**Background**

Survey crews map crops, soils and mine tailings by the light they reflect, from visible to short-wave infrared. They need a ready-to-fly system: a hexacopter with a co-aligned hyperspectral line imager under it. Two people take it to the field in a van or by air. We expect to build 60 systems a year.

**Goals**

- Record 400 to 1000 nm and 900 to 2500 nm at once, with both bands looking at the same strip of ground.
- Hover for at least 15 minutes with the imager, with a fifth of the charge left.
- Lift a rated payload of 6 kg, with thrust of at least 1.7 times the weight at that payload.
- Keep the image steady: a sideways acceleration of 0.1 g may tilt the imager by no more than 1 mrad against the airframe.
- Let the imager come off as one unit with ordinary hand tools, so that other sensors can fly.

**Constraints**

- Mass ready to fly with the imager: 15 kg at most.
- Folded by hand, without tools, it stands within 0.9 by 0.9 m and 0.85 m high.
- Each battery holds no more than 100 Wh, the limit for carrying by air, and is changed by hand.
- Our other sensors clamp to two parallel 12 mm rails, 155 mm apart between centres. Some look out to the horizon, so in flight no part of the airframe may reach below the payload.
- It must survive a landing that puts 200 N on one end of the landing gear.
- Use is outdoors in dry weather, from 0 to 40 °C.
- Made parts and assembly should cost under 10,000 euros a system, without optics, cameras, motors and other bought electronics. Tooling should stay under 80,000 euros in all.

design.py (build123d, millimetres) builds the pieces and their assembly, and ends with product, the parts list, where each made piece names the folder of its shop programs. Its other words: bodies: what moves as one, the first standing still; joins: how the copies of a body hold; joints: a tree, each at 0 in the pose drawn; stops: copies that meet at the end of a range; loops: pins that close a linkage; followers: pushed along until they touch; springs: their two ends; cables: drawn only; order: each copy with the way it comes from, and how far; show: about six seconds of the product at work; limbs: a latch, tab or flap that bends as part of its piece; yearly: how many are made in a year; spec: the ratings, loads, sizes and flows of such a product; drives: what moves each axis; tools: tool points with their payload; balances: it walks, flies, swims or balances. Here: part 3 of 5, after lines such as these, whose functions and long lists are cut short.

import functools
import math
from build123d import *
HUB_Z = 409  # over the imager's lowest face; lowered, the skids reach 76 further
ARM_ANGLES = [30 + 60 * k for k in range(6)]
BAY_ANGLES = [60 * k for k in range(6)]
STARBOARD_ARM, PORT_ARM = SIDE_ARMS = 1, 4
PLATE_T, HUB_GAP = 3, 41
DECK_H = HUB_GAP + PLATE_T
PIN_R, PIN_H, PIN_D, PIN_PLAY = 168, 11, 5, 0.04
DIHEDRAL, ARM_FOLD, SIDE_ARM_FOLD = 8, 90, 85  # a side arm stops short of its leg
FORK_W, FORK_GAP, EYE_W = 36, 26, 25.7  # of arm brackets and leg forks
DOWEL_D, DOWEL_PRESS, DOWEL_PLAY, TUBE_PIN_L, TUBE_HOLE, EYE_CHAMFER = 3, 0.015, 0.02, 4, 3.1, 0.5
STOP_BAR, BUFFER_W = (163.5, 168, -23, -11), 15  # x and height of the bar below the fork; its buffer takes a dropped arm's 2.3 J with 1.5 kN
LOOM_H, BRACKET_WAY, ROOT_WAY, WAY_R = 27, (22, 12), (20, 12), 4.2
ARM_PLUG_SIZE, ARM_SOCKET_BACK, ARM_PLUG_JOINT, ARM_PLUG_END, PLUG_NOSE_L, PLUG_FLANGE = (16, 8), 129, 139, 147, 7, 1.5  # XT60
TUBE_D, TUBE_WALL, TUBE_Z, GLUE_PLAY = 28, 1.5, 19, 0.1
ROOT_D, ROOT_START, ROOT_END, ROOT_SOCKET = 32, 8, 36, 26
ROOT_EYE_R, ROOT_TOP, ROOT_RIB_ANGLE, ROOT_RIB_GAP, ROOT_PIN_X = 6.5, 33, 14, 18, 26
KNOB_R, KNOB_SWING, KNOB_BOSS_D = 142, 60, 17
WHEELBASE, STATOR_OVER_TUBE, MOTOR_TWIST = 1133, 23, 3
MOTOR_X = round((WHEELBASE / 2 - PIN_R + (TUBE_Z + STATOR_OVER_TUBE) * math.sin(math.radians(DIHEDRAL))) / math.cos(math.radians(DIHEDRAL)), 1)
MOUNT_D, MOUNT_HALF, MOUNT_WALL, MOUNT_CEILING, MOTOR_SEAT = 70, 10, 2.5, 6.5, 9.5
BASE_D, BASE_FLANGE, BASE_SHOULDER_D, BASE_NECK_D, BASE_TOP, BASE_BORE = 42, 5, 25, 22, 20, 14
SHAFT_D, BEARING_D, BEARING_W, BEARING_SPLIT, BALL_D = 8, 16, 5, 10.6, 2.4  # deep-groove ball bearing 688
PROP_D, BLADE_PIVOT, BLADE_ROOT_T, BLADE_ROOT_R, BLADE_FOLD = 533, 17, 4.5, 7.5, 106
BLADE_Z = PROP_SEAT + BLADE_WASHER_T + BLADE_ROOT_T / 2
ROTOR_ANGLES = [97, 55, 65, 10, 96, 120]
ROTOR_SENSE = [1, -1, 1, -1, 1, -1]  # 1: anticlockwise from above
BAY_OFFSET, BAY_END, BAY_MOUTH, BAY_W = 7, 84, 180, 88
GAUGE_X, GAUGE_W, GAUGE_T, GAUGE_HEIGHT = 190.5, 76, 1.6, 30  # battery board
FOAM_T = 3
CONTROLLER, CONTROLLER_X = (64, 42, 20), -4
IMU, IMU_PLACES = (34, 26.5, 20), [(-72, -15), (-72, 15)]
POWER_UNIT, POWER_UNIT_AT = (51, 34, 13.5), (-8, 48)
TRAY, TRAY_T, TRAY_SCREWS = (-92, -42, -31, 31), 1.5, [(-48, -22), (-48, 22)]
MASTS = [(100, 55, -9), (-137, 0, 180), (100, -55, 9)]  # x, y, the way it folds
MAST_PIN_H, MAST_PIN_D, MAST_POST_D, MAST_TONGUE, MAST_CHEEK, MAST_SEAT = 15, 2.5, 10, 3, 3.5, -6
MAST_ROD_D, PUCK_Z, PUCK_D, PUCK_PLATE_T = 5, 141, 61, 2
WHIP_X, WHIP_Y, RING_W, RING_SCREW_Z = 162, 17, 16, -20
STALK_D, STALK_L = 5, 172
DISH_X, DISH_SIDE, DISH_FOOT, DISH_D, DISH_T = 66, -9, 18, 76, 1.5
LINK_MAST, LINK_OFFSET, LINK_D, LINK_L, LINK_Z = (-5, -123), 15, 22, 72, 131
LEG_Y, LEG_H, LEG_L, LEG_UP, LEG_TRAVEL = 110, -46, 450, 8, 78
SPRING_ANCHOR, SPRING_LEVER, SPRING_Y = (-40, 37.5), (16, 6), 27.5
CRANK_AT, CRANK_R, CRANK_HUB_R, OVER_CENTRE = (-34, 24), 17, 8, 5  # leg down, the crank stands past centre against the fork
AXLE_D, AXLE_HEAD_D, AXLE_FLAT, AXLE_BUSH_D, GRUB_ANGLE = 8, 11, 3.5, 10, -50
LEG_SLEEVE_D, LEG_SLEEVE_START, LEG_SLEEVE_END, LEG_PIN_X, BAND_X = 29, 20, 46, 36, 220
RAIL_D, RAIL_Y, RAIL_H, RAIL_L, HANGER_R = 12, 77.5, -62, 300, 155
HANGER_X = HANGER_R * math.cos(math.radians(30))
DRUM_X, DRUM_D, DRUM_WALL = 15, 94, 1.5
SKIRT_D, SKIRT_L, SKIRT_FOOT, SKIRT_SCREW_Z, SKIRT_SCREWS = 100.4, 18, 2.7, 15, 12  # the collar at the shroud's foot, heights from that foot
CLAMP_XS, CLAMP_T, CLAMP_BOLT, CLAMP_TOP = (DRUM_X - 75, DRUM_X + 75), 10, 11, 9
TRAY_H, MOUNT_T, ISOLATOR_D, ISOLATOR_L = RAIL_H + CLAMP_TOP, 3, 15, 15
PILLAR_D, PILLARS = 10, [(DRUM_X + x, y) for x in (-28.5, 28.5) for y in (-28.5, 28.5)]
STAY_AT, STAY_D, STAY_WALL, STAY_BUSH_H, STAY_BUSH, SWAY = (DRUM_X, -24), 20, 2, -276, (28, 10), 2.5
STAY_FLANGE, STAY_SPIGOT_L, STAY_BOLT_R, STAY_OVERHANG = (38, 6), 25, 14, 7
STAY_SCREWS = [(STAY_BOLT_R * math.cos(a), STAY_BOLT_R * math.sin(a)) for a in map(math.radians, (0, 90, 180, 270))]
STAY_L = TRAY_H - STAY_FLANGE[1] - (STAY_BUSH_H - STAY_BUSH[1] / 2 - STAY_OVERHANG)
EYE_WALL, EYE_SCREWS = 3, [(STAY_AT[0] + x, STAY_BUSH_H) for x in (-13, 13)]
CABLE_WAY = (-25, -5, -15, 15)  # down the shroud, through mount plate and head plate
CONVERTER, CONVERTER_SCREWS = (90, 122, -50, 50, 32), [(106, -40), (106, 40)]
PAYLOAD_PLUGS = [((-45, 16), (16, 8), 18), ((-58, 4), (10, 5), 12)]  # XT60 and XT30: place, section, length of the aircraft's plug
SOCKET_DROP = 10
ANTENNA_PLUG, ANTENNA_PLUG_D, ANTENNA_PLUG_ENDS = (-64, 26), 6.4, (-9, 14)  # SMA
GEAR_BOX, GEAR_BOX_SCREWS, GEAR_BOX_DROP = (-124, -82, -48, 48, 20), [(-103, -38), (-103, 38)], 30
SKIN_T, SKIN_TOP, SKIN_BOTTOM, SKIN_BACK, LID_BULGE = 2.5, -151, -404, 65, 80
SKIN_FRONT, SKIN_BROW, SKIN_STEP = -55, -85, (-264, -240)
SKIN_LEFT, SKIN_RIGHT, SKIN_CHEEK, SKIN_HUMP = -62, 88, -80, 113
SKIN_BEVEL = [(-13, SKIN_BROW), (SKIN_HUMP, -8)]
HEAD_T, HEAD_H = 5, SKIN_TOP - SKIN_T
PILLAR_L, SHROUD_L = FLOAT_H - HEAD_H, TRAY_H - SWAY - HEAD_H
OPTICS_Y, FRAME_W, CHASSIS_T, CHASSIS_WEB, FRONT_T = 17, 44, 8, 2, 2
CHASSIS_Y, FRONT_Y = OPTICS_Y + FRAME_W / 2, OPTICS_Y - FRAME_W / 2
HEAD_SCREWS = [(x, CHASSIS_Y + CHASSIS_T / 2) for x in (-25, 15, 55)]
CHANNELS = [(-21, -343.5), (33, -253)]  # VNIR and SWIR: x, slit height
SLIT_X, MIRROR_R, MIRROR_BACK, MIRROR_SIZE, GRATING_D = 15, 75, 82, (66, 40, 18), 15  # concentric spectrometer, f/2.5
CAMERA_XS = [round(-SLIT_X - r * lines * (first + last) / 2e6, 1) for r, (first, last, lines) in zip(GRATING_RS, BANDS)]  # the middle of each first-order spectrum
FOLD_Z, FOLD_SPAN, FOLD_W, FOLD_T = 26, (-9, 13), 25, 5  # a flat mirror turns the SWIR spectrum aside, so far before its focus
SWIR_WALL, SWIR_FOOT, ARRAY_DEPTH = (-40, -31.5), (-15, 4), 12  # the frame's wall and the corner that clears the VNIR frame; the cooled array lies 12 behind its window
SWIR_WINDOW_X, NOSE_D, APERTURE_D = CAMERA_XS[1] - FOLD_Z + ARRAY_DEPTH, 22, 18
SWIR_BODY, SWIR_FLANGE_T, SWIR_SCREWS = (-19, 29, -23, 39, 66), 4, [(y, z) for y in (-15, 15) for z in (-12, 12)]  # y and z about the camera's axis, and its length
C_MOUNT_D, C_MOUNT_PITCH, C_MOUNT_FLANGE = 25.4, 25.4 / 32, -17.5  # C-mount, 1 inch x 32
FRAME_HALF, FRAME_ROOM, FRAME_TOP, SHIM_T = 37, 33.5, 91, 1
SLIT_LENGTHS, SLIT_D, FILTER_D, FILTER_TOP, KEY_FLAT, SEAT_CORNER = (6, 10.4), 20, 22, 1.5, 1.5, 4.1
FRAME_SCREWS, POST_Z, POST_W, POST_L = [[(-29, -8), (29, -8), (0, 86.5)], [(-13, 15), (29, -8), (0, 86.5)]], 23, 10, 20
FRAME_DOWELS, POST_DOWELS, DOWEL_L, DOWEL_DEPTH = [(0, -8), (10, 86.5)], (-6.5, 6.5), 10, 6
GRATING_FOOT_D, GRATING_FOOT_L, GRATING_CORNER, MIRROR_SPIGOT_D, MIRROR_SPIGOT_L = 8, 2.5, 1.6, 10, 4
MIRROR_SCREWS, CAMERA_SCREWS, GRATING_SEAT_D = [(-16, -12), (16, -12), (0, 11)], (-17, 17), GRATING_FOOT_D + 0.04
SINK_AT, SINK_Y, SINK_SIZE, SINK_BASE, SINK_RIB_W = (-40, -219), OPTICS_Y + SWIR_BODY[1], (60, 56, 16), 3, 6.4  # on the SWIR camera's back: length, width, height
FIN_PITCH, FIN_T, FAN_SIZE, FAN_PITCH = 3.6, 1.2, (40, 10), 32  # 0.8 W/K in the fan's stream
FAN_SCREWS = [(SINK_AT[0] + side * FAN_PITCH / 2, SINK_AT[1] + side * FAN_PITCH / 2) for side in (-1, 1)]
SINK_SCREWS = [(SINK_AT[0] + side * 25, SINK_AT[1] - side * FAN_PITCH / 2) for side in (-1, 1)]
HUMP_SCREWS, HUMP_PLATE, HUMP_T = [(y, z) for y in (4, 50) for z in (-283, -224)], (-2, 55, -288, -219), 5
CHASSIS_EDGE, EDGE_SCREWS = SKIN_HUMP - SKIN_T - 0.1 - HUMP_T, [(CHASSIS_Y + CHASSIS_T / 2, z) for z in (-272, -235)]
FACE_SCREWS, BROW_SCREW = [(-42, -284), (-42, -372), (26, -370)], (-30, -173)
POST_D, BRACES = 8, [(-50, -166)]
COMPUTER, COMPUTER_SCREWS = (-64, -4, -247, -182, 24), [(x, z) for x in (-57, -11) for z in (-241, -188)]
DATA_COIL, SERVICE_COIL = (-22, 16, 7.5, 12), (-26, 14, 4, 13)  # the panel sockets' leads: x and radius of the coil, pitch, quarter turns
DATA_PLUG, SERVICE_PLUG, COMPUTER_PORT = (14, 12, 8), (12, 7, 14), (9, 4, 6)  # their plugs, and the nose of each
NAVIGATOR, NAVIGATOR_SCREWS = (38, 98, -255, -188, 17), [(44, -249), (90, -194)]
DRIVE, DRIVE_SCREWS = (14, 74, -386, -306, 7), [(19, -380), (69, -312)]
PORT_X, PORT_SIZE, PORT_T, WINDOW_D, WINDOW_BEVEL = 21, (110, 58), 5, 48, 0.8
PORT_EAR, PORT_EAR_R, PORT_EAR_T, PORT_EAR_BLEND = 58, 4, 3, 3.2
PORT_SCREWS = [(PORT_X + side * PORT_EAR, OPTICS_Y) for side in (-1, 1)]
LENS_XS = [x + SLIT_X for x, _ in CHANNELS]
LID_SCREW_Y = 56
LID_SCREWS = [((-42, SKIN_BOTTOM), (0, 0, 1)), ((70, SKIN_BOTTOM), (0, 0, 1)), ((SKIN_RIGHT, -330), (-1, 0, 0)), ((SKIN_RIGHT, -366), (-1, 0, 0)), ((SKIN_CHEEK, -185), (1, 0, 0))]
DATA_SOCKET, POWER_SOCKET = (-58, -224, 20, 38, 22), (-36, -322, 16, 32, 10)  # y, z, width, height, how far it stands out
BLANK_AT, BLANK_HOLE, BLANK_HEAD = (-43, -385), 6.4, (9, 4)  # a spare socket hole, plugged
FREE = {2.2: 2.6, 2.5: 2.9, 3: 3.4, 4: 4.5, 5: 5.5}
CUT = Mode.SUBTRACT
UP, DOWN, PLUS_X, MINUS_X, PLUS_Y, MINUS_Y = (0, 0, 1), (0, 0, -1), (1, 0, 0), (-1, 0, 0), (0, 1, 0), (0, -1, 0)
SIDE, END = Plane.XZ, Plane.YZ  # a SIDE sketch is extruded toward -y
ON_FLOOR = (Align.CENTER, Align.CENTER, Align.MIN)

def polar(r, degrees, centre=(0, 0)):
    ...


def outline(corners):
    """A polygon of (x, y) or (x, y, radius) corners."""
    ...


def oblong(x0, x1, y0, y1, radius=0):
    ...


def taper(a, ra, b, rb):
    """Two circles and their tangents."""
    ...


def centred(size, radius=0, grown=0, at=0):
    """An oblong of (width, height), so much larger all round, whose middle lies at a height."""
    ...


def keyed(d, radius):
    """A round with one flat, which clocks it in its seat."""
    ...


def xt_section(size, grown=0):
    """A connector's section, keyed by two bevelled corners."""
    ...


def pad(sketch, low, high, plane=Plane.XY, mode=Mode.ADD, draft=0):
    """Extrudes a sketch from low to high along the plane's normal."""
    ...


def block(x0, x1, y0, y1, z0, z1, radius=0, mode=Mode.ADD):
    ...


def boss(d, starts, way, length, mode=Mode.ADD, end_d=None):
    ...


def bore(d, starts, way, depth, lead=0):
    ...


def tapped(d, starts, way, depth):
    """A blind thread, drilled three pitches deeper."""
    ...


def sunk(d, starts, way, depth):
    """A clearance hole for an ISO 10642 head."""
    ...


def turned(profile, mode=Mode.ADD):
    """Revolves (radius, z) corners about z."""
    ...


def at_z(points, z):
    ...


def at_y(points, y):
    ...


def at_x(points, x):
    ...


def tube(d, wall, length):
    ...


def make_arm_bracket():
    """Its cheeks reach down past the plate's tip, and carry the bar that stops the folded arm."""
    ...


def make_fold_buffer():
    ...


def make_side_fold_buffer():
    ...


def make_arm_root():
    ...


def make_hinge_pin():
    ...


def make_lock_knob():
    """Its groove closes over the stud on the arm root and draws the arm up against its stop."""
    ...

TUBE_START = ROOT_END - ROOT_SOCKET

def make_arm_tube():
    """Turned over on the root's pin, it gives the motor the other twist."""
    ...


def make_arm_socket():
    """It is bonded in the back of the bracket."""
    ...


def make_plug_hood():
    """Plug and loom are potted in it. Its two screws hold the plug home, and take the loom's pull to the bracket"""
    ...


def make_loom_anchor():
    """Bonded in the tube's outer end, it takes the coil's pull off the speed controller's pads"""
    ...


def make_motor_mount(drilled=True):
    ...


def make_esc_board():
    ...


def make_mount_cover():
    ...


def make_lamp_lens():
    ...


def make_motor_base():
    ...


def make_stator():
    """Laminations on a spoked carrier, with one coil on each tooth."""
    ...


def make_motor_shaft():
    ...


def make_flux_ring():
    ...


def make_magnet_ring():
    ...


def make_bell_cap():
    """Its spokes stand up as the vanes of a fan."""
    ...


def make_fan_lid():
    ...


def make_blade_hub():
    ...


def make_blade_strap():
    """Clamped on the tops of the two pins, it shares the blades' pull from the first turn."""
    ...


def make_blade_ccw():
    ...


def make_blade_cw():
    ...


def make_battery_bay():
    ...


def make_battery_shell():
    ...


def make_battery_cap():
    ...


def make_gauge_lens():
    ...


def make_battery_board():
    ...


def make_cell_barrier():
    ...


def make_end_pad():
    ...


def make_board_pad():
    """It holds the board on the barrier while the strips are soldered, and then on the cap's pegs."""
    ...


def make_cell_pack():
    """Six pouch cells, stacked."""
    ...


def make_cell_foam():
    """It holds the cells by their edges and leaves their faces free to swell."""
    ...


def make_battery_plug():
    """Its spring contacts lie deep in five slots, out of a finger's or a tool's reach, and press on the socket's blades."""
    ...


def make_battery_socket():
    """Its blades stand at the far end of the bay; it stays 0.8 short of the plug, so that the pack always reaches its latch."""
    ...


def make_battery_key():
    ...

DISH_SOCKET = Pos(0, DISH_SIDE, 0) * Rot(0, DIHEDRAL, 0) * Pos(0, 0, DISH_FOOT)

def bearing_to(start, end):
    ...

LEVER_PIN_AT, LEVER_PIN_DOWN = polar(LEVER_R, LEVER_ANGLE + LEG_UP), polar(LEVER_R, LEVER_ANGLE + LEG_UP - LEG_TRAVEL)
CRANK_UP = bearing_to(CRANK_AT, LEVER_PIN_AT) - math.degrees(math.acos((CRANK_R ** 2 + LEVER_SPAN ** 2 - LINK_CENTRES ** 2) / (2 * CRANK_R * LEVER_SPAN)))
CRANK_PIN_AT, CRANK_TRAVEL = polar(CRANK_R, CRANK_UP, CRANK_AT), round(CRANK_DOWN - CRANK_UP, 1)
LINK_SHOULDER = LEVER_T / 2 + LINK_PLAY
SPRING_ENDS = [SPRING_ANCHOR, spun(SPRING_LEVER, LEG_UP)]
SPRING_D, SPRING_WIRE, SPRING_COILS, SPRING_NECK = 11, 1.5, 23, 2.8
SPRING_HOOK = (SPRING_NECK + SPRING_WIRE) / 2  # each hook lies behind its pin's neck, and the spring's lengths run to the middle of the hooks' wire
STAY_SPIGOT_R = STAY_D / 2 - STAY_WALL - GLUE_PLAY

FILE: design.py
STAY_FOOT_PROFILE = [(STAY_SPIGOT_R - 0.5, -STAY_FLANGE[1] - STAY_SPIGOT_L), (STAY_SPIGOT_R, 0.5 - STAY_FLANGE[1] - STAY_SPIGOT_L), (STAY_SPIGOT_R, -STAY_FLANGE[1]),
                     (STAY_FLANGE[0] / 2, -STAY_FLANGE[1]), (STAY_FLANGE[0] / 2, 0)]


def make_stay_foot():
    """It hangs under the mount plate, and the stay is bonded on its spigot"""
    with BuildPart() as part:
        turned([(0, STAY_FOOT_PROFILE[0][1]), *STAY_FOOT_PROFILE, (0, 0)])
        bore(4, at_z(STAY_SCREWS, 0), DOWN, STAY_FLANGE[1])
    return part.part


def make_stay():
    return tube(STAY_D, STAY_WALL, STAY_L)


def make_stay_bush():
    d, length = STAY_BUSH
    with BuildPart() as part:
        turned([(STAY_D / 2 - 0.15, 0), (d / 2, 0), (d / 2, length), (STAY_D / 2 + 2.5, length), (STAY_D / 2 - 0.15, length - 2.5)])
    return part.part


EYE_FLOOR, EYE_SEAT, EYE_BACK, EYE_THREAD = 1.5, STAY_BUSH[0] + 0.06, FRONT_Y - FRONT_T - STAY_AT[1], 5


def make_stay_eye():
    """About the stay. It is screwed to the front plate, and the gel bush is bonded in it"""
    r, length = STAY_BUSH[0] / 2 + EYE_WALL, STAY_BUSH[1]
    with BuildPart() as part:
        with BuildSketch(Plane.XY.offset(-EYE_FLOOR)):
            Circle(r)
            add(oblong(-r, r, 0, EYE_BACK))
        extrude(amount=length + EYE_FLOOR)
        bore(EYE_SEAT, [(0, 0, length)], DOWN, length, lead=0.5)
        bore(STAY_D + 2 * SWAY + 1, [(0, 0, 0)], DOWN, EYE_FLOOR)
        tapped(3, [(x - STAY_AT[0], EYE_BACK, length / 2) for x, _ in EYE_SCREWS], MINUS_Y, EYE_THREAD)
    return part.part


SKIRT_BEARINGS, SKIRT_PILOT = [360 * k / SKIRT_SCREWS for k in range(SKIRT_SCREWS)], 1.8
SKIRT_WAYS = [(*polar(1, bearing), 0) for bearing in SKIRT_BEARINGS]


def make_shroud():
    """It is bonded to the head plate round the pillars, and its top is the imager's stop upward."""
    with BuildPart() as part:
        add(tube(DRUM_D, DRUM_WALL, SHROUD_L))
        for way in SKIRT_WAYS:
            bore(SKIRT_PILOT, [(0, 0, SKIRT_SCREW_Z)], way, DRUM_D)
    return part.part


def make_shroud_collar():
    """It covers the gap between shroud and imager."""
    inner, outer, top = DRUM_D / 2 + 0.15, SKIRT_D / 2, SKIRT_FOOT + SKIRT_L
    with BuildPart() as part:
        turned([(inner + 0.5, SKIRT_FOOT), (outer, SKIRT_FOOT), (outer, top - 1), (outer - 1, top), (inner, top), (inner, SKIRT_FOOT + 0.5)])
        for way in SKIRT_WAYS:
            bore(FREE[2.2], [(0, 0, SKIRT_SCREW_Z)], way, DRUM_D)
    return part.part


# ================================================================ imager covers
def inset(corners, by):
    """The same polygon, its sides moved in and its corner radii changed to suit."""
    flat = [Vector(*c[:2]) for c in corners]
    hand = math.copysign(1, sum(a.cross(b).Z for a, b in zip(flat, flat[1:] + flat[:1])))
    moved = []
    for before, here, after, corner in zip(flat[-1:] + flat, flat, flat[1:] + flat[:1], corners):
        a, b = (here - before).normalized(), (after - here).normalized()
        point = here + Vector(-a.Y - b.Y, a.X + b.X) * (hand * by / (1 + a.dot(b)))
        radius = corner[2] - by * math.copysign(1, hand * a.cross(b).Z) if len(corner) > 2 else 0
        moved.append((point.X, point.Y, max(radius, 0)))
    return moved


SKIN_FAR = 120
SKIN_SIDE_VIEW = [(SKIN_FAR, SKIN_BOTTOM), (SKIN_FAR, SKIN_TOP), (SKIN_BROW, SKIN_TOP, 12), (SKIN_BROW, SKIN_STEP[1], 18), (SKIN_FRONT, SKIN_STEP[0], 12), (SKIN_FRONT, SKIN_BOTTOM, 24)]
SKIN_FRONT_VIEW = [(SKIN_LEFT, SKIN_BOTTOM), (SKIN_RIGHT, SKIN_BOTTOM), (SKIN_RIGHT, -309, 7), (SKIN_HUMP, -297, 9), (SKIN_HUMP, -198, 30), (92, SKIN_TOP),
                   (SKIN_CHEEK, SKIN_TOP), (SKIN_CHEEK, -272, 9), (SKIN_LEFT, -284, 7)]
SKIN_PLAN = [(SKIN_CHEEK - 9, SKIN_FAR), (SKIN_CHEEK - 9, -27), (SKIN_LEFT, -45), (SKIN_LEFT, SKIN_BROW), SKIN_BEVEL[0], (SKIN_HUMP + 18, SKIN_BEVEL[1][1] + 11), (SKIN_HUMP + 18, SKIN_FAR)]


@functools.cache
def imager_body(wall):
    """The imager's outer form, or the room that lies so far inside it, open to the back."""
    with BuildPart() as part:
        pad(outline(inset(SKIN_PLAN, wall)), SKIN_BOTTOM - 5, SKIN_TOP + 5)
        pad(outline(inset(SKIN_SIDE_VIEW, wall)), -150, 150, END, Mode.INTERSECT)
        pad(outline(inset(SKIN_FRONT_VIEW, wall)), -150, 150, SIDE, Mode.INTERSECT)
        creases = []
        for edge in part.edges():
            faces = [f for f in part.faces() if any(edge.is_same(e) for e in f.edges())]
            if edge.center().Y < SKIN_FAR - 10 and faces[0].normal_at(edge @ 0.5).dot(faces[1].normal_at(edge @ 0.5)) < 0.995:
                creases.append(edge)
        if wall < SKIN_ROUND:
            fillet(creases, SKIN_ROUND - wall)
    return part.part


SKIN_ROUND = 5


def lid_screw_starts():
    return [((x, LID_SCREW_Y, z), way) for (x, z), way in LID_SCREWS]


def make_imager_cover():
    with BuildPart() as part:
        add(imager_body(0))
        add(imager_body(SKIN_T), mode=CUT)
        block(-150, 150, SKIN_BACK, 150, SKIN_BOTTOM - 5, SKIN_TOP + 5, mode=CUT)
        pad(taper((DRUM_X, 0), DRUM_D / 2 + 0.5, (DRUM_X, 100), DRUM_D / 2 + 0.5), HEAD_H - 1, SKIN_TOP + 1, mode=CUT)
        bore(WINDOW_D - 4, [(x, OPTICS_Y, SKIN_BOTTOM) for x in LENS_XS], UP, SKIN_T)
        bore(FREE[3], at_z(PORT_SCREWS, SKIN_BOTTOM), UP, SKIN_T)
        bore(FREE[4], at_y(FACE_SCREWS, SKIN_FRONT) + at_y([BROW_SCREW], SKIN_BROW), PLUS_Y, SKIN_T + 1)
        bore(FREE[4], at_x(HUMP_SCREWS, SKIN_HUMP), MINUS_X, SKIN_T + 1)
        for start, way in lid_screw_starts():
            bore(FREE[2.2], [start], way, SKIN_T)
        bore(BLANK_HOLE, at_x([BLANK_AT], SKIN_LEFT), PLUS_X, SKIN_T)
        for y, z, width, height, _ in (DATA_SOCKET, POWER_SOCKET):
            pad(oblong(y - width / 2 + 2, y + width / 2 - 2, z - height / 2 + 2, z + height / 2 - 2), SKIN_LEFT - 3, SKIN_LEFT + SKIN_T, END, CUT)
    return part.part


LID_ROOM, LID_INSIDE, CHASSIS_BACK = (-72, 104, -262, -180), SKIN_BACK - SKIN_T, CHASSIS_Y + CHASSIS_T
FAN_Y = SINK_Y + SINK_SIZE[2]


def make_back_lid():
    """The back of the imager. The fan draws through its grille and collar, and the warm air leaves by its slots"""
    (x0, x1, z0, z1), (fan_x, fan_z), inner = LID_ROOM, SINK_AT, LID_INSIDE
    with BuildPart() as part:
        pad(outline([(x, z, r or 2.6) for x, z, r in inset(SKIN_FRONT_VIEW, SKIN_T + 0.2)]), -SKIN_BACK, -inner, SIDE)
        pad(oblong(x0, x1, z0, z1, 12), -SKIN_BACK, -LID_BULGE, SIDE, draft=15)
        pad(oblong(x0 + SKIN_T, x1 - SKIN_T, z0 + SKIN_T, z1 - SKIN_T, 10), -inner, SKIN_T - LID_BULGE, SIDE, CUT, draft=15)
        collar = [(fan_x, FAN_Y + FAN_SIZE[1] + 0.4, fan_z)]
        boss(FAN_SIZE[0] - 1.2, collar, PLUS_Y, LID_BULGE - collar[0][1])
        bore(FAN_SIZE[0] - 4, collar, PLUS_Y, LID_BULGE - SKIN_T - collar[0][1])
        block(DRUM_X - DRUM_D / 2, DRUM_X + DRUM_D / 2, 25, SKIN_BACK, HEAD_H + 0.2, SKIN_TOP)
        block(DRUM_X - DRUM_D / 2, DRUM_X + DRUM_D / 2, inner, SKIN_BACK, HEAD_H - 1, SKIN_TOP)
        bore(DRUM_D + 1, [(DRUM_X, 0, SKIN_TOP)], DOWN, SKIN_T)
        for start, way in lid_screw_starts():
            root = Vector(start) + Vector(way) * (SKIN_T + 0.1)
            pad(oblong(-6, SKIN_BACK - LID_SCREW_Y - 1, -4, 4, 1.5), 0, 8, Plane(origin=root, x_dir=PLUS_Y, z_dir=way))
            bore(1.75, [root], way, 8)
        for step in range(-3, 4):
            reach = math.sqrt(17.5 ** 2 - (5 * step) ** 2) // 1
            pad(oblong(fan_x - reach, fan_x + reach, fan_z + 5 * step - 1.7, fan_z + 5 * step + 1.7, 1.2), -LID_BULGE, SKIN_T - LID_BULGE, SIDE, CUT)
        for x in range(-50, 1, 5):
            pad(oblong(x - 1.5, x + 1.5, -330, -290, 1.2), -SKIN_BACK, -inner, SIDE, CUT)
    return part.part

def make_port_plate():
    length, width = PORT_SIZE
    windows = [(x - PORT_X, 0) for x in LENS_XS]
    with BuildPart() as part:
        with BuildSketch() as plan:
            SlotOverall(length, width)
            SlotCenterToCenter(2 * PORT_EAR, 2 * PORT_EAR_R)
            fillet([v for v in plan.vertices() if length / 2 - 1 < abs(v.X) < length / 2], PORT_EAR_BLEND)
        extrude(amount=-PORT_EAR_T)
        with BuildSketch():
            SlotOverall(length, width)
        extrude(amount=-PORT_T)
        bore(WINDOW_D - 3, at_z(windows, 0), DOWN, PORT_T)
        bore(WINDOW_D + 0.2, at_z(windows, -PORT_T), UP, 3, lead=WINDOW_BEVEL)
        bore(FREE[3], [(x - PORT_X, y - OPTICS_Y, 0) for x, y in PORT_SCREWS], DOWN, PORT_T)
    return part.part


# ================================================================ imager chassis
def in_channels(*lists):
    """Where the (x, z) points of each spectrometer frame fall on the plates."""
    return [(x0 + x, z0 + z) for (x0, z0), points in zip(CHANNELS, lists) for x, z in points]


FRAME_PLACES = in_channels(*(screws + [(0, POST_Z)] for screws in FRAME_SCREWS))
DOWEL_PLACES = in_channels(*2 * [FRAME_DOWELS + [(0, POST_Z + z) for z in POST_DOWELS]])
CHASSIS_TOP = HEAD_H - HEAD_T


def make_head_plate():
    with BuildPart() as part:
        pad(outline([(DRUM_X - 50, -48, 8), (DRUM_X + 24, -48, 8), (DRUM_X + 50, -31, 8), (DRUM_X + 50, 50, 4), (DRUM_X - 50, 50, 4)]), -HEAD_T, 0)
        block(*CABLE_WAY, -HEAD_T, 0, 6.5, CUT)
        block(DRUM_X - 14, DRUM_X + 40, -4, 20, -HEAD_T, 0, 8, CUT)
        bore(STAY_D + 2 * SWAY, at_z([STAY_AT], 0), DOWN, HEAD_T, lead=1)
        bore(FREE[4], at_z(PILLARS, 0), DOWN, HEAD_T)
        sunk(4, at_z(HEAD_SCREWS, 0), DOWN, HEAD_T)
    return part.part


def make_chassis_plate():
    """Drawn flat: its y is the height in the imager, and its top face carries the optics. The SWIR camera lies in the bay in its side."""
    foot = HUMP_PLATE[2] - 2
    with BuildPart() as part:
        pad(outline([(-58, -392, 6), (76, -392, 6), (76, foot, 8), (CHASSIS_EDGE, foot, 2), (CHASSIS_EDGE, -200, 6), (84, CHASSIS_TOP), (-58, CHASSIS_TOP, 4),
                     (-58, -176, 3), (-6, -176, 6), (-6, -252, 6), (-58, -252, 3)]), -CHASSIS_T, 0)
        for window in ((-50, 8, -386, -366), (22, 66, -372, -298), (22, 66, -290, -270), (74, 94, -280, -204)):
            block(*window, -CHASSIS_T, 0, 6, CUT)
        for x, z in CHANNELS:  # a pocket above each grating post
            block(x - 25, x + 25, z + POST_Z + POST_L / 2 + 3, z + MIRROR_BACK - 2, CHASSIS_WEB - CHASSIS_T, 0, 6, CUT)
        bore(DOWEL_D - DOWEL_PRESS, at_z(DOWEL_PLACES, 0), DOWN, CHASSIS_T, lead=0.3)
        bore(FREE[3], at_z(FRAME_PLACES + BRACES, 0), DOWN, CHASSIS_T)
        bore(3, at_z(DRIVE_SCREWS + NAVIGATOR_SCREWS, 0), DOWN, CHASSIS_T)
        tapped(4, [(x, CHASSIS_TOP, -CHASSIS_T / 2) for x, _ in HEAD_SCREWS], MINUS_Y, 10)
        tapped(3, [(CHASSIS_EDGE, z, -CHASSIS_T / 2) for _, z in EDGE_SCREWS], MINUS_X, 7)
    return part.part


def make_front_plate():
    with BuildPart() as part:
        pad(outline([(-57, -380, 5), (34, -380, 5), (34, -290, 6), (71, -271, 4), (71, CHASSIS_TOP - 1.5, 3), (COMPUTER[0], CHASSIS_TOP - 1.5, 3), (COMPUTER[0], -250, 3), (-57, -257, 3)]), 0, FRONT_T)
        block(-50, -18, -234, -195, 0, FRONT_T, 6, CUT)
        bore(FREE[3], at_z(FRAME_PLACES + BRACES + COMPUTER_SCREWS + EYE_SCREWS, 0), UP, FRONT_T)
        bore(FREE[4], at_z(FACE_SCREWS + [BROW_SCREW], 0), UP, FRONT_T)
    return part.part


def make_hump_plate():
    """Screwed to the chassis's edge, it takes the four screws in the cover's hump."""
    with BuildPart() as part:
        pad(oblong(*HUMP_PLATE, 4), 0, HUMP_T)
        block(10, 35, -279, -228, 0, HUMP_T, 6.5, CUT)
        bore(4, at_z(HUMP_SCREWS, 0), UP, HUMP_T)
        sunk(3, at_z(EDGE_SCREWS, HUMP_T), DOWN, HUMP_T)
    return part.part


SLIT_BORES = [(C_MOUNT_D, 6), (C_MOUNT_D - 0.8, 9), (12, 3 - C_MOUNT_FLANGE)]  # diameter, depth
CAMERA_BORES = [(FILTER_D + 0.05, 6), (16, 3 - C_MOUNT_FLANGE)]


SLIT_SEAT, FILTER_SEAT = (SLIT_X, SLIT_D + 0.05, 0), (CAMERA_XS[0], FILTER_D + 0.05, FILTER_TOP)  # x, diameter, floor
ROOM_R = 5.2


def light_way(seat, bores):
    x, d, floor = seat
    for size, depth in bores:
        bore(size, [(x, 0, C_MOUNT_FLANGE)], UP, depth)
    pad(Pos(x, 0) * keyed(d, SEAT_CORNER), C_MOUNT_FLANGE, floor, mode=CUT)


def spectrometer_frame(outside, floor, screws):
    """About the middle of the slit plane: light enters at +x, and its spectrum comes back at -x, beside the zero order."""
    half = FRAME_W / 2
    with BuildPart() as part:
        pad(outside, -half, half, SIDE)
        pad(outline([*floor, (FRAME_ROOM, 3, ROOM_R), (FRAME_ROOM, MIRROR_BACK), (-FRAME_ROOM, MIRROR_BACK)]), -half, half, SIDE, CUT)
        for x in (FRAME_ROOM - ROOM_R, ROOM_R - FRAME_ROOM):  # reliefs beside the mirror's seat
            pad(taper((x, MIRROR_BACK - 2), ROOM_R, (x, MIRROR_BACK), ROOM_R), -half, half, SIDE, CUT)
        light_way(SLIT_SEAT, SLIT_BORES)
        bore(FREE[3], at_z(MIRROR_SCREWS, FRAME_TOP), DOWN, FRAME_TOP - MIRROR_BACK)
        bore(MIRROR_SPIGOT_D + DOWEL_PLAY, [(0, 0, FRAME_TOP)], DOWN, FRAME_TOP - MIRROR_BACK)
        for y, way in ((half, MINUS_Y), (-half, PLUS_Y)):
            tapped(3, at_y(screws, y), way, 7)
        bore(DOWEL_D + DOWEL_PLAY, at_y(FRAME_DOWELS, half), MINUS_Y, DOWEL_DEPTH, lead=0.3)
    return part.part


def make_spectrometer_frame():
    with BuildPart() as part:
        add(spectrometer_frame(oblong(-FRAME_HALF, FRAME_HALF, C_MOUNT_FLANGE, FRAME_TOP, 3), [(-FRAME_ROOM, 3, ROOM_R)], FRAME_SCREWS[0]))
        light_way(FILTER_SEAT, CAMERA_BORES)
        tapped(3, [(CAMERA_XS[0], y, C_MOUNT_FLANGE) for y in CAMERA_SCREWS], UP, 7)
    return part.part


SWIR_AXIS, SWIR_THREADS = (SWIR_WALL[0], 0, FOLD_Z), [(SWIR_WALL[0], y, FOLD_Z + z) for y, z in SWIR_SCREWS]
NOSE_SEAT, APERTURE_L = SWIR_WINDOW_X + 0.6 - SWIR_WALL[0], 13


def make_swir_spectrometer_frame():
    """A ramp at 45 degrees carries the fold mirror, and the camera looks in through the wall."""
    (face, wall), (foot_x, foot_z), brow = SWIR_WALL, SWIR_FOOT, -POST_W / 2 - 1.5
    rise = FOLD_Z - CAMERA_XS[1] - FOLD_T * math.sqrt(2)
    outside = outline([(foot_x, C_MOUNT_FLANGE, 3), (FRAME_HALF, C_MOUNT_FLANGE, 3), (FRAME_HALF, FRAME_TOP, 3), (face, FRAME_TOP, 3), (face, foot_z, 3), (foot_x, foot_z, ROOM_R)])
    floor = [(-FRAME_ROOM, 52, ROOM_R), (wall, 46), (wall, wall + rise, ROOM_R), (brow, brow + rise, 0.5), (brow, 3, ROOM_R)]
    with BuildPart() as part:
        add(spectrometer_frame(outside, floor, FRAME_SCREWS[1]))
        bore(NOSE_D + 0.05, [SWIR_AXIS], PLUS_X, NOSE_SEAT, lead=0.3)
        bore(APERTURE_D, [SWIR_AXIS], PLUS_X, APERTURE_L)
        tapped(3, SWIR_THREADS, PLUS_X, 6)
    return part.part


def make_fold_mirror():
    """Its face is z = 0."""
    with BuildPart() as part:
        block(*FOLD_SPAN, -FOLD_W / 2, FOLD_W / 2, -FOLD_T, 0)
    return part.part


def make_mirror():
    """Its spigot is turned in one setting with its sphere."""
    length, width, thick = MIRROR_SIZE
    with BuildPart() as part:
        block(-length / 2, length / 2, -width / 2, width / 2, MIRROR_BACK - thick, MIRROR_BACK, 3)
        Sphere(MIRROR_R, rotation=(0, 90, 0), mode=CUT)
        r, top = MIRROR_SPIGOT_D / 2, MIRROR_BACK + MIRROR_SPIGOT_L
        turned([(0, MIRROR_BACK), (r, MIRROR_BACK), (r, top - 0.5), (r - 0.5, top), (0, top)])
        bore(3, at_z(MIRROR_SCREWS, MIRROR_BACK), DOWN, 6)
    return part.part


def make_grating_post():
    """It stands on two dowels in the chassis; the seat in its top centres and clocks the grating."""
    with BuildPart() as part:
        Box(POST_W, FRAME_W, POST_L)
        tapped(3, [(0, FRAME_W / 2, 0)], MINUS_Y, 9)
        tapped(3, [(0, -FRAME_W / 2, 0)], PLUS_Y, 9)
        bore(DOWEL_D + DOWEL_PLAY, [(0, FRAME_W / 2, z) for z in POST_DOWELS], MINUS_Y, DOWEL_DEPTH, lead=0.3)
        pad(keyed(GRATING_SEAT_D, GRATING_CORNER), POST_L / 2 - GRATING_FOOT_L - 0.5, POST_L / 2, mode=CUT)
    return part.part


def make_grating(radius):
    """Convex, concentric with the mirror; its lines run along the flat of its foot."""
    back = POST_Z + POST_L / 2
    with BuildPart() as part:
        boss(GRATING_D, [(0, 0, back)], UP, 10)
        Sphere(radius, rotation=(0, 90, 0), mode=Mode.INTERSECT)
        pad(keyed(GRATING_FOOT_D, GRATING_CORNER), back - GRATING_FOOT_L, back)
    return part.part


def make_slit(length):
    with BuildPart() as part:
        pad(keyed(SLIT_D, SEAT_CORNER), -2, 0)
        block(-1, 1, -6, 6, -2, -0.3, mode=CUT)
        block(-0.1, 0.1, -length / 2, length / 2, -2, 0, mode=CUT)
    return part.part


def make_order_filter():
    """On the side of its flat it is masked black, which stops the zero order."""
    with BuildPart() as part:
        pad(keyed(FILTER_D, SEAT_CORNER), FILTER_TOP - 1, FILTER_TOP)
    return part.part


def shim(size, screws):
    """Lapped at alignment, until the slit is sharp on the detector; it also keeps the camera's heat from the frame."""
    with BuildPart() as part:
        pad(centred(size, 2), 0, SHIM_T)
        bore(NOSE_D + 0.4, [(0, 0, 0)], UP, SHIM_T)
        bore(FREE[3], at_z(screws, 0), UP, SHIM_T)
    return part.part


def make_focus_shim():
    return shim((28, 42), [(0, y) for y in CAMERA_SCREWS])


def make_swir_focus_shim():
    return shim((38, 34), SWIR_SCREWS)


def make_lens(length, d):
    with BuildPart() as part:
        turned([(0, 4), (C_MOUNT_D / 2, 4), (C_MOUNT_D / 2, 0), (d / 2 - 1, 0), (d / 2 - 1, -8), (d / 2, -9), (d / 2, -19), (d / 2 - 1, -20), (d / 2 - 1, 12 - length),
                (d / 2, 11 - length), (d / 2, -length), (d / 2 - 2, -length), (d / 2 - 3, 3 - length), (0, 1 - length)])
    return part.part


def make_vnir_camera():
    with BuildPart() as part:
        block(-14.5, 14.5, -13.5, 13.5, -32, -3, 2)
        block(-14.5, 14.5, -21, 21, -3, 0, 2)
        boss(NOSE_D, [(0, 0, 0)], UP, 4)
        boss(NOSE_D - 4, [(0, 0, 0)], UP, SHIM_T - C_MOUNT_FLANGE)
        bore(FREE[3], [(0, y, 0) for y in CAMERA_SCREWS], DOWN, 3)
    return part.part


SWIR_SEAT = (CHANNELS[1][0] + SWIR_WALL[0] - SHIM_T, OPTICS_Y, CHANNELS[1][1] + FOLD_Z)
SINK_HOLES = [(SWIR_BODY[1], z - SWIR_SEAT[2], x - SWIR_SEAT[0]) for x, z in SINK_SCREWS]


def make_swir_camera():
    """Dewar, cold filter, Stirling cooler and electronics in one case. It looks along z from its flange, and its cooler's heat leaves by the side at +x."""
    length = SWIR_BODY[4]
    with BuildPart() as part:
        block(*SWIR_BODY[:4], -length, 0, 2)
        boss(NOSE_D, [(0, 0, 0)], UP, SWIR_WINDOW_X - SWIR_WALL[0] + SHIM_T)
        bore(FREE[3], at_z(SWIR_SCREWS, 0), DOWN, SWIR_FLANGE_T)
        bore(6.5, at_z(SWIR_SCREWS, -SWIR_FLANGE_T), DOWN, length)
        bore(3, SINK_HOLES, MINUS_X, 6)
    return part.part


def sink_section():
    """Corners (y, z): the base, two ribs for the screws, and the fins between and beside them."""
    (_, width, height), middle, rib = SINK_SIZE, SINK_AT[1], FAN_PITCH / 2
    root, tip = SINK_Y + SINK_BASE, SINK_Y + height
    half = [*((FIN_PITCH * (k + 0.5), FIN_T) for k in range(3)), (rib, SINK_RIB_W), *(((width - FIN_T) / 2 - FIN_PITCH * k, FIN_T) for k in (1, 0))]
    corners = []
    for z, thick in [(-z, thick) for z, thick in half[::-1]] + half:
        corners += [(y, middle + z + side * thick / 2) for y, side in ((root, -1), (tip, -1), (tip, 1), (root, 1))]
    return [(SINK_Y, middle - width / 2), *corners[1:-1], (SINK_Y, middle + width / 2)]


SINK_ENDS, FAN_THREAD = (SINK_AT[0] - SINK_SIZE[0] / 2, SINK_AT[0] + SINK_SIZE[0] / 2), 8


def make_heat_sink():
    with BuildPart() as part:
        pad(outline(sink_section()), *SINK_ENDS, END)
        bore(FREE[3], at_y(SINK_SCREWS, FAN_Y), MINUS_Y, SINK_SIZE[2])
        tapped(3, at_y(FAN_SCREWS, FAN_Y), MINUS_Y, FAN_THREAD)
    return part.part


def post(d, length, thread):
    with BuildPart() as part:
        Cylinder(d / 2, length, align=ON_FLOOR)
        tapped(thread, [(0, 0, 0)], UP, 9)
        tapped(thread, [(0, 0, length)], DOWN, 9)
    return part.part


FACE_POST_L = FRONT_Y - FRONT_T - SKIN_FRONT - SKIN_T
BROW_POST_L = FRONT_Y - FRONT_T - SKIN_BROW - SKIN_T


def make_face_post():
    return post(POST_D, FACE_POST_L, 4)


def make_brow_post():
    return post(POST_D, BROW_POST_L, 4)


def make_brace():
    return post(POST_D, FRAME_W, 3)


# ================================================================ bought units
def make_unit(size, radius=3):
    """A cased module that stands on z = 0."""
    length, width, height = size
    with BuildPart() as part:
        block(-length / 2, length / 2, -width / 2, width / 2, 0, height, radius)
        chamfer(part.faces().sort_by(Axis.Z)[-1].edges(), 1)
    return part.part


def make_foam(size):
    with BuildPart() as part:
        block(2 - size[0] / 2, size[0] / 2 - 2, 2 - size[1] / 2, size[1] / 2 - 2, 0, FOAM_T, 3)
    return part.part


def make_screwed_unit(box, screws, d, depth):
    """A module over (x0, x1, y0, y1) that stands on z = 0, with threads in its foot."""
    with BuildPart() as part:
        block(*box[:4], 0, box[4], 2)
        chamfer(part.faces().sort_by(Axis.Z)[-1].edges(), 1)
        bore(d, at_z(screws, 0), UP, depth)
    return part.part


def make_converter():
    """Its rear plate is screwed on at the corners."""
    _, rear, left, right, height = CONVERTER
    corners = [(y, z) for y in (left + 7, right - 7) for z in (5, height - 5)]
    with BuildPart() as part:
        add(make_screwed_unit(CONVERTER, CONVERTER_SCREWS, 3, 7))
        pad(oblong(left + 3, right - 3, 1.5, height - 1.5, 2), rear, rear + 1, END)
        boss(4.7, at_x(corners, rear + 1), PLUS_X, 1.3, end_d=3.2)
        bore(1.6, at_x(corners, rear + 2.3), MINUS_X, 1)
    return part.part


def make_bolted_unit(box, screws):
    """A module over (x0, x1, y0, y1) with holes right through."""
    with BuildPart() as part:
        block(*box[:4], 0, box[4], 2)
        bore(FREE[3], at_z(screws, 0), UP, box[4])
    return part.part


DATA_PORT = Plane(origin=(DATA_COIL[0] + DATA_PLUG[0] / 2, DATA_SOCKET[1], COMPUTER[4]), x_dir=PLUS_X, z_dir=UP)
SERVICE_PORT = Plane(origin=(SERVICE_COIL[0] + SERVICE_COIL[1], COMPUTER[2], FRONT_Y - FRONT_T - POWER_SOCKET[0] - SERVICE_COIL[2] * SERVICE_COIL[3] / 4), x_dir=PLUS_X, z_dir=MINUS_Y)


def make_computer():
    with BuildPart() as part:
        add(make_screwed_unit(COMPUTER, COMPUTER_SCREWS, 3, 8))
        for port in (DATA_PORT, SERVICE_PORT):
            pad(centred(COMPUTER_PORT[:2], 1), -COMPUTER_PORT[2] - 0.3, 0, port, CUT)
    return part.part


def make_lead_plug(size):
    """It stands on the computer's case, at z = 0, and its shell's springs hold it."""
    with BuildPart() as part:
        pad(centred(size[:2], 1.5), 0, size[2])
        pad(centred(COMPUTER_PORT[:2], 1, 0.02), -COMPUTER_PORT[2], 0)
    return part.part


def make_fan():
    with BuildPart() as part:
        block(-20, 20, -20, 20, 0, 10, 3)
        bore(38, [(0, 0, 0)], UP, 10)
        boss(18, [(0, 0, 0)], UP, 10)
        with Locations((0, 0, 5)), PolarLocations(14, 7):
            Box(11, 8, 0.8, rotation=(35, 0, 0))
        bore(FREE[3], [(x - SINK_AT[0], z - SINK_AT[1], 0) for x, z in FAN_SCREWS], UP, 10)
    return part.part


def make_panel_socket(socket):
    """It snaps into the cover's wall, whose outside is z = 0."""
    _, _, width, height, proud = socket
    with BuildPart() as part:
        block(-width / 2, width / 2, -height / 2, height / 2, 0, proud, 2)
        block(2.1 - width / 2, width / 2 - 2.1, 2.1 - height / 2, height / 2 - 2.1, -9, 0)
        for side in (1, -1):  # spring barbs
            edge = side * (width / 2 - 2.1)
            pad(outline([(edge, -SKIN_T - 0.3), (edge + 0.7 * side, -SKIN_T - 0.3), (edge, -8)]), -4, 4, SIDE)
        for y in (-height / 4, height / 4):
            block(3 - width / 2, width / 2 - 3, y - height / 6, y + height / 6, proud - 6, proud, 1, CUT)
    return part.part


def make_blanking_plug():
    (head, proud), stem = BLANK_HEAD, BLANK_HOLE / 2 - 0.1
    with BuildPart() as part:
        turned([(0, proud), (head / 2, proud, 2), (head / 2, 0), (stem, 0), (stem, -SKIN_T - 0.1), (stem + 0.45, -SKIN_T - 0.1), (stem - 0.4, -6), (stem - 1.1, -6), (stem - 1.1, 0), (0, 0)])
        block(-0.6, 0.6, -head, head, -6, 0, mode=CUT)
    return part.part


def make_payload_socket(size):
    """Its flange lies on the mount plate, at z = 0; the payload's leads leave its top."""
    with BuildPart() as part:
        pad(centred(size, 1, 1.5), 0, PLUG_FLANGE)
        pad(xt_section(size), -SOCKET_DROP, 0)
        pad(xt_section(size, -0.8), -SOCKET_DROP, PLUG_NOSE_L + 0.3 - SOCKET_DROP, mode=CUT)
    return part.part


def make_payload_plug(size, length):
    """The aircraft's half. It is pressed in from below, where the hand has room, and its contacts' springs hold it."""
    with BuildPart() as part:
        pad(xt_section(size, -0.78), -SOCKET_DROP, PLUG_NOSE_L - SOCKET_DROP)
        pad(xt_section(size), -SOCKET_DROP - length, -SOCKET_DROP)
    return part.part


def make_isolator():
    with BuildPart() as part:
        r = ISOLATOR_D / 2
        turned([(0, 0), (r, 0), (r, 2), (r - 1.5, ISOLATOR_L / 2, 8), (r, ISOLATOR_L - 2), (r, ISOLATOR_L), (0, ISOLATOR_L)])
        bore(4, [(0, 0, 0)], UP, 6)
        bore(4, [(0, 0, ISOLATOR_L)], DOWN, 6)
    return part.part


def make_antenna_plug():
    """A mated SMA pair, whose flange lies on z = 0."""
    (low, high), r = ANTENNA_PLUG_ENDS, ANTENNA_PLUG_D / 2
    with BuildPart() as part:
        turned([(0, low), (2, low), (r, low + 2), (r, 0), (4.5, 0), (4.5, 2), (r, 2), (r, 4), (4.2, 4), (4.2, high - 3), (2, high - 3), (2, high), (0, high)])
    return part.part


def make_standoff(length):
    with BuildPart() as part:
        with BuildSketch():
            RegularPolygon(2.75, 6, major_radius=False)
            Circle(1.5, mode=CUT)
        extrude(amount=length)
    return part.part


def make_stud_spacer(d, length, stud):
    """A hexagon spacer that stands on z = 0, with a stud below and a thread above."""
    with BuildPart() as part:
        with BuildSketch():
            RegularPolygon(3, 6, major_radius=False)
        extrude(amount=length)
        turned([*shank(d, stud), (d / 2, 0), (0, 0)])
        bore(d, [(0, 0, length)], DOWN, 8)
    return part.part


# ================================================================ standard parts
def hex_socket(across, top, depth):
    with BuildSketch(Plane.XY.offset(top)) as socket:
        RegularPolygon(across / 2, 6, major_radius=False)
    extrude(socket.sketch, amount=-depth, mode=CUT)


def shank(d, length):
    return [(0, -length), (0.38 * d, -length), (d / 2, 0.12 * d - length)]


def make_cap_screw(d, length):
    head = {2.5: 4.5, 3: 5.5, 4: 7}[d] / 2
    with BuildPart() as part:
        turned([*shank(d, length), (d / 2, 0), (head, 0), (head, 0.9 * d), (head - 0.1 * d, d), (0, d)])
        hex_socket({2.5: 2, 3: 2.5, 4: 3}[d], d, 0.55 * d)
    return part.part


def make_button_screw(d, length):
    head = {3: 5.7, 4: 7.6}[d] / 2
    with BuildPart() as part:
        turned([*shank(d, length), (d / 2, 0), (head, 0), (head, 0.08 * d), (0.9 * head, 0.22 * d), (0.42 * head, 0.55 * d), (0, 0.55 * d)])
        hex_socket({3: 2, 4: 2.5}[d], 0.55 * d, 0.35 * d)
    return part.part


def make_flanged_screw(length):
    with BuildPart() as part:
        add(make_button_screw(4, length))
        turned([(3, 0), (5.5, 0), (5.5, 0.5), (3, 1)])
    return part.part


def make_sunk_screw(d, length):
    with BuildPart() as part:
        turned([*shank(d, length), (d / 2, -0.62 * d), (1.12 * d, 0), (0, 0)])
        hex_socket({2.5: 1.5, 3: 2, 4: 2.5}[d], 0, 0.4 * d)
    return part.part


def make_tapping_screw(length):
    with BuildPart() as part:
        turned([(0, -length), (0.2, -length), (1.1, 1.8 - length), (1.1, 0), (2.1, 0), (2.1, 1), (1.4, 1.8), (0, 1.8)])
        block(-1, 1, -0.25, 0.25, 0.8, 1.8, mode=CUT)
        block(-0.25, 0.25, -1, 1, 0.8, 1.8, mode=CUT)
    return part.part


def make_shoulder_screw(d, shoulder, thread, length):
    """After ISO 7379; the shoulder's end is z = 0."""
    r, head = d / 2 - 0.02, d / 2 + 1.5
    with BuildPart() as part:
        turned([*shank(thread, length), (thread / 2, 0), (r, 0), (r, shoulder), (head, shoulder), (head, shoulder + 0.75 * d - 0.3), (head - 0.3, shoulder + 0.75 * d), (0, shoulder + 0.75 * d)])
        hex_socket(d / 2, shoulder + 0.75 * d, d / 2)
    return part.part


def make_lock_nut(d):
    across = {3: 5.5, 4: 7}[d]
    with BuildPart() as part:
        with BuildSketch():
            RegularPolygon(across / 2, 6, major_radius=False)
        extrude(amount=0.8 * d)
        boss(0.945 * across, [(0, 0, 0.8 * d)], UP, 0.2 * d + 1, end_d=0.8 * across)
        bore(d, [(0, 0, 0)], UP, d + 1)
    return part.part


def make_clinch_nut():
    with BuildPart() as part:
        turned([(1.5, -0.9), (2.1, -0.9), (2.1, 0), (3.15, 0), (3.15, 1.5), (1.5, 1.5)])
    return part.part


def make_e_clip(groove, outside):
    with BuildPart() as part:
        add(tube(outside, (outside - groove) / 2, 0.7))
        block(0, outside, -0.42 * groove, 0.42 * groove, 0, 0.7, mode=CUT)
    return part.part


def make_set_screw(d, length):
    with BuildPart() as part:
        turned([*shank(d, length), (d / 2, 0), (0, 0)])
        hex_socket(d / 2, 0, d / 2)
    return part.part


def make_dowel(d, length):
    with BuildPart() as part:
        turned([(0, 0), (0.4 * d, 0), (d / 2, 0.1 * d), (d / 2, length - 0.1 * d), (0.4 * d, length), (0, length)])
    return part.part


def make_spring_pin(length):
    """DIN 1469: a grooved pin with a neck for a spring's hook, 2.5 from its end."""
    with BuildPart() as part:
        add(make_dowel(4, length))
        turned([(1, 1), (2, 1), (2.04, 2), (2.04, length / 2 - 1), (2, length / 2), (1, length / 2)])  # the ridges beside its grooves
        turned([(SPRING_NECK / 2, length - 3.3), (3, length - 3.3), (3, length - 1.7), (SPRING_NECK / 2, length - 1.7)], CUT)
    return part.part


def make_ring(outside, inside, width):
    return tube(outside, (outside - inside) / 2, width)


def make_bearing_outer_ring():
    with BuildPart() as part:
        add(make_ring(BEARING_D, BEARING_SPLIT + 0.1, BEARING_W))
        with Locations((0, 0, BEARING_W / 2)):
            Torus((SHAFT_D + BEARING_D) / 4, BALL_D / 2)
    return part.part


def make_bearing_inner_ring():
    with BuildPart() as part:
        add(make_ring(BEARING_SPLIT, SHAFT_D, BEARING_W))
        with Locations((0, 0, BEARING_W / 2)):
            Torus((SHAFT_D + BEARING_D) / 4, BALL_D / 2 + 0.03, mode=CUT)
    return part.part


# ================================================================ where things stand
def aimed(frame, starts, way):
    """Places whose z points along way."""
    return [frame * Plane(origin=start, z_dir=way).location for start in starts]


def driven(frames, starts, way):
    """Places of screws that are driven along way, in each of the frames."""
    return [place for frame in frames for place in aimed(frame, starts, -Vector(way))]


def each(frames, *places):
    return [frame * place for frame in frames for place in places]


def upright(y):
    """For plates that are drawn flat and stand across the imager, their top toward -y."""
    return HUB * SIDE.offset(-y).location


HUB = Pos(0, 0, HUB_Z)
DECK = HUB * Pos(0, 0, DECK_H)
ALONG_X = Rot(0, 90, 0)
SPOKES = [HUB * Rot(0, 0, angle) for angle in ARM_ANGLES]
ARMS = each(SPOKES, Pos(PIN_R, 0, PIN_H) * Rot(0, -DIHEDRAL, 0))
KNOBS = each(SPOKES, Pos(KNOB_R, 0, DECK_H))
LOOM_WAYS, BUFFERS = each(SPOKES, Pos(0, 0, LOOM_H)), each(SPOKES, SIDE.offset(-BUFFER_W / 2).location)
PODS = [arm * Pos(MOTOR_X, 0, TUBE_Z) * Rot(sense * MOTOR_TWIST, 0, 0) for arm, sense in zip(ARMS, ROTOR_SENSE)]
MOTORS = each(PODS, Pos(0, 0, MOTOR_SEAT))
ROTORS = [motor * Rot(0, 0, angle) for motor, angle in zip(MOTORS, ROTOR_ANGLES)]
TUBES = [arm * Pos(TUBE_START, 0, TUBE_Z) * ALONG_X * Rot(0, 0, 90 - 90 * sense) for arm, sense in zip(ARMS, ROTOR_SENSE)]
BLADE_PLACES = [Rot(0, 0, turn) * Pos(BLADE_PIVOT, 0, BLADE_Z) for turn in (0, 180)]
BEARING_PLACES = [Pos(0, 0, 0), Pos(0, 0, BASE_TOP - BEARING_W)]
BAYS = [HUB * Rot(0, 0, angle) * Pos(0, BAY_OFFSET, HUB_GAP / 2) for angle in BAY_ANGLES]
GAUGES = each(BAYS, END.offset(GAUGE_X).location)
MAST_FRAMES = [DECK * Pos(x, y, MAST_PIN_H) * Rot(0, 0, way) for x, y, way in MASTS]
PUCKS = [DECK * Pos(x, y, MAST_PIN_H + PUCK_Z) for x, y, _ in MASTS]
WHIPS = each([ARMS[STARBOARD_ARM], ARMS[PORT_ARM]], Pos(WHIP_X, 0, TUBE_Z))
DISH_RING = ARMS[PORT_ARM] * Pos(DISH_X, 0, TUBE_Z)
DISH = DISH_RING * DISH_SOCKET * Pos(0, 0, STALK_L)
LINK = DECK * Pos(*LINK_MAST, 0)
SIDES = (1, -1)  # starboard, port
FORKS = [HUB * Pos(0, side * LEG_Y, LEG_H) * Rot(0, 0, 90 * side) for side in SIDES]
LEGS = each(FORKS, Rot(0, -LEG_UP, 0))
TEES = each(LEGS, Pos(LEG_L, 0, 0))
PINS = each(SPOKES, Plane(origin=(PIN_R, FORK_W / 2, PIN_H), x_dir=UP, z_dir=MINUS_Y).location)  # an arm's pin draws out toward the farther bay
LEG_PINS = each(FORKS, Plane(origin=(0, -FORK_W / 2, 0), x_dir=UP, z_dir=PLUS_Y).location)
TUBE_PINS = each(ARMS, Pos(ROOT_PIN_X, 0, TUBE_Z + ROOT_D / 2 - TUBE_PIN_L)) + each(LEGS, Pos(LEG_PIN_X, 0, LEG_SLEEVE_D / 2 - TUBE_PIN_L))
HANGERS = [HUB * Pos(x, side * RAIL_Y, RAIL_H) for side in SIDES for x in (HANGER_X, -HANGER_X)]
FRAMES = [HUB * Pos(x, OPTICS_Y, z) for x, z in CHANNELS]
LENS_SEATS = each(FRAMES, Pos(SLIT_X, 0, C_MOUNT_FLANGE))
CAMERA_SEATS = [FRAMES[0] * Pos(CAMERA_XS[0], 0, C_MOUNT_FLANGE - SHIM_T), HUB * Pos(SWIR_SEAT) * END.location]
FRONT_FACE, SHROUD, GEAR_BOX_TOP = FRONT_Y - FRONT_T, HUB * Pos(DRUM_X, 0, HEAD_H), -PLATE_T - GEAR_BOX_DROP


def abaft(leg, point, y, angle=0):
    """A place y aft of a leg's middle plane, its z aft; the servo is on that side."""
    aft = -SIDES[leg]
    return FORKS[leg] * Plane(origin=(point[0], aft * y, point[1]), x_dir=Vector(PLUS_X).rotate(Axis.Y, -angle), z_dir=(0, aft, 0)).location


def both_legs(points, y, angle=0, flip=False):
    return [abaft(leg, point, y, angle) * Rot(180 * flip, 0, 0) for leg in (0, 1) for point in points]


def across(point, angle, *starts):
    """Places in both forks of flat pieces that begin so far from the middle plane."""
    return each(FORKS, *(Pos(point[0], 0, point[1]) * Rot(0, -angle, 0) * SIDE.offset(start).location for start in starts))


LINK_WAY, GRUB_WAY = bearing_to(CRANK_PIN_AT, LEVER_PIN_AT), CRANK_UP + GRUB_ANGLE
LINKS = each(across(CRANK_PIN_AT, LINK_WAY, 0), Pos(0, 0, LINK_SHOULDER), Rot(180, 0, 0) * Pos(0, 0, LINK_SHOULDER))
GRUBS = each(FORKS, Plane(origin=at_y([polar(AXLE_FLAT + 5, GRUB_WAY, CRANK_AT)], 0)[0], z_dir=at_y([polar(1, GRUB_WAY)], 0)[0]).location)
SPRING_WAY = bearing_to(*SPRING_ENDS)

SPRINGS = [place * Pos(-SPRING_HOOK, 0, 0) * ALONG_X * Rot(0, 0, 90) for place in both_legs([SPRING_ANCHOR], -SPRING_Y, SPRING_WAY)]
ANCHOR_PIN_L, LEVER_PIN_L = 20, 25
CLAMPS = [HUB * Plane(origin=(x, side * RAIL_Y, RAIL_H), x_dir=(0, -side, 0), z_dir=(-side, 0, 0)).location for side in SIDES for x in CLAMP_XS]
SOCKETS = [HUB * Plane(origin=(SKIN_LEFT, y, z), x_dir=MINUS_Y, z_dir=MINUS_X).location for y, z, *_ in (DATA_SOCKET, POWER_SOCKET)]
AVIONICS = [(CONTROLLER, DECK * Pos(CONTROLLER_X, 0, 0)), (POWER_UNIT, DECK * Pos(*POWER_UNIT_AT, 0))]
IMUS = [DECK * Pos(x, y, TRAY_T) for x, y in IMU_PLACES]
ON_FOAM = Pos(0, 0, FOAM_T)
PLUGS = [HUB * Pos(*at, TRAY_H + MOUNT_T) * Rot(0, 0, 90) for at, *_ in PAYLOAD_PLUGS]
STAY_EYE = HUB * Pos(*STAY_AT, STAY_BUSH_H - STAY_BUSH[1] / 2)

if __name__ == "__main__":
    arm_bracket, arm_root, hinge_pin, lock_knob, arm_tube = make_arm_bracket(), make_arm_root(), make_hinge_pin(), make_lock_knob(), make_arm_tube()
    fold_buffer_, side_fold_buffer, arm_socket, plug_hood, loom_anchor = make_fold_buffer(), make_side_fold_buffer(), make_arm_socket(), make_plug_hood(), make_loom_anchor()
    motor_mount, mount_cover, lamp_lens, esc_board = make_motor_mount(), make_mount_cover(), make_lamp_lens(), make_esc_board()
    motor_base, stator, motor_shaft, flux_ring, magnet_ring = make_motor_base(), make_stator(), make_motor_shaft(), make_flux_ring(), make_magnet_ring()
    bell_cap, fan_lid, blade_hub, blade_strap, blade_ccw, blade_cw = make_bell_cap(), make_fan_lid(), make_blade_hub(), make_blade_strap(), make_blade_ccw(), make_blade_cw()
    battery_bay, battery_shell, battery_cap, gauge_lens, battery_board = make_battery_bay(), make_battery_shell(), make_battery_cap(), make_gauge_lens(), make_battery_board()
    cell_barrier, end_pad, board_pad = make_cell_barrier(), make_end_pad(), make_board_pad()
    cell_pack, cell_foam, battery_plug, battery_socket, battery_key = make_cell_pack(), make_cell_foam(), make_battery_plug(), make_battery_socket(), make_battery_key()
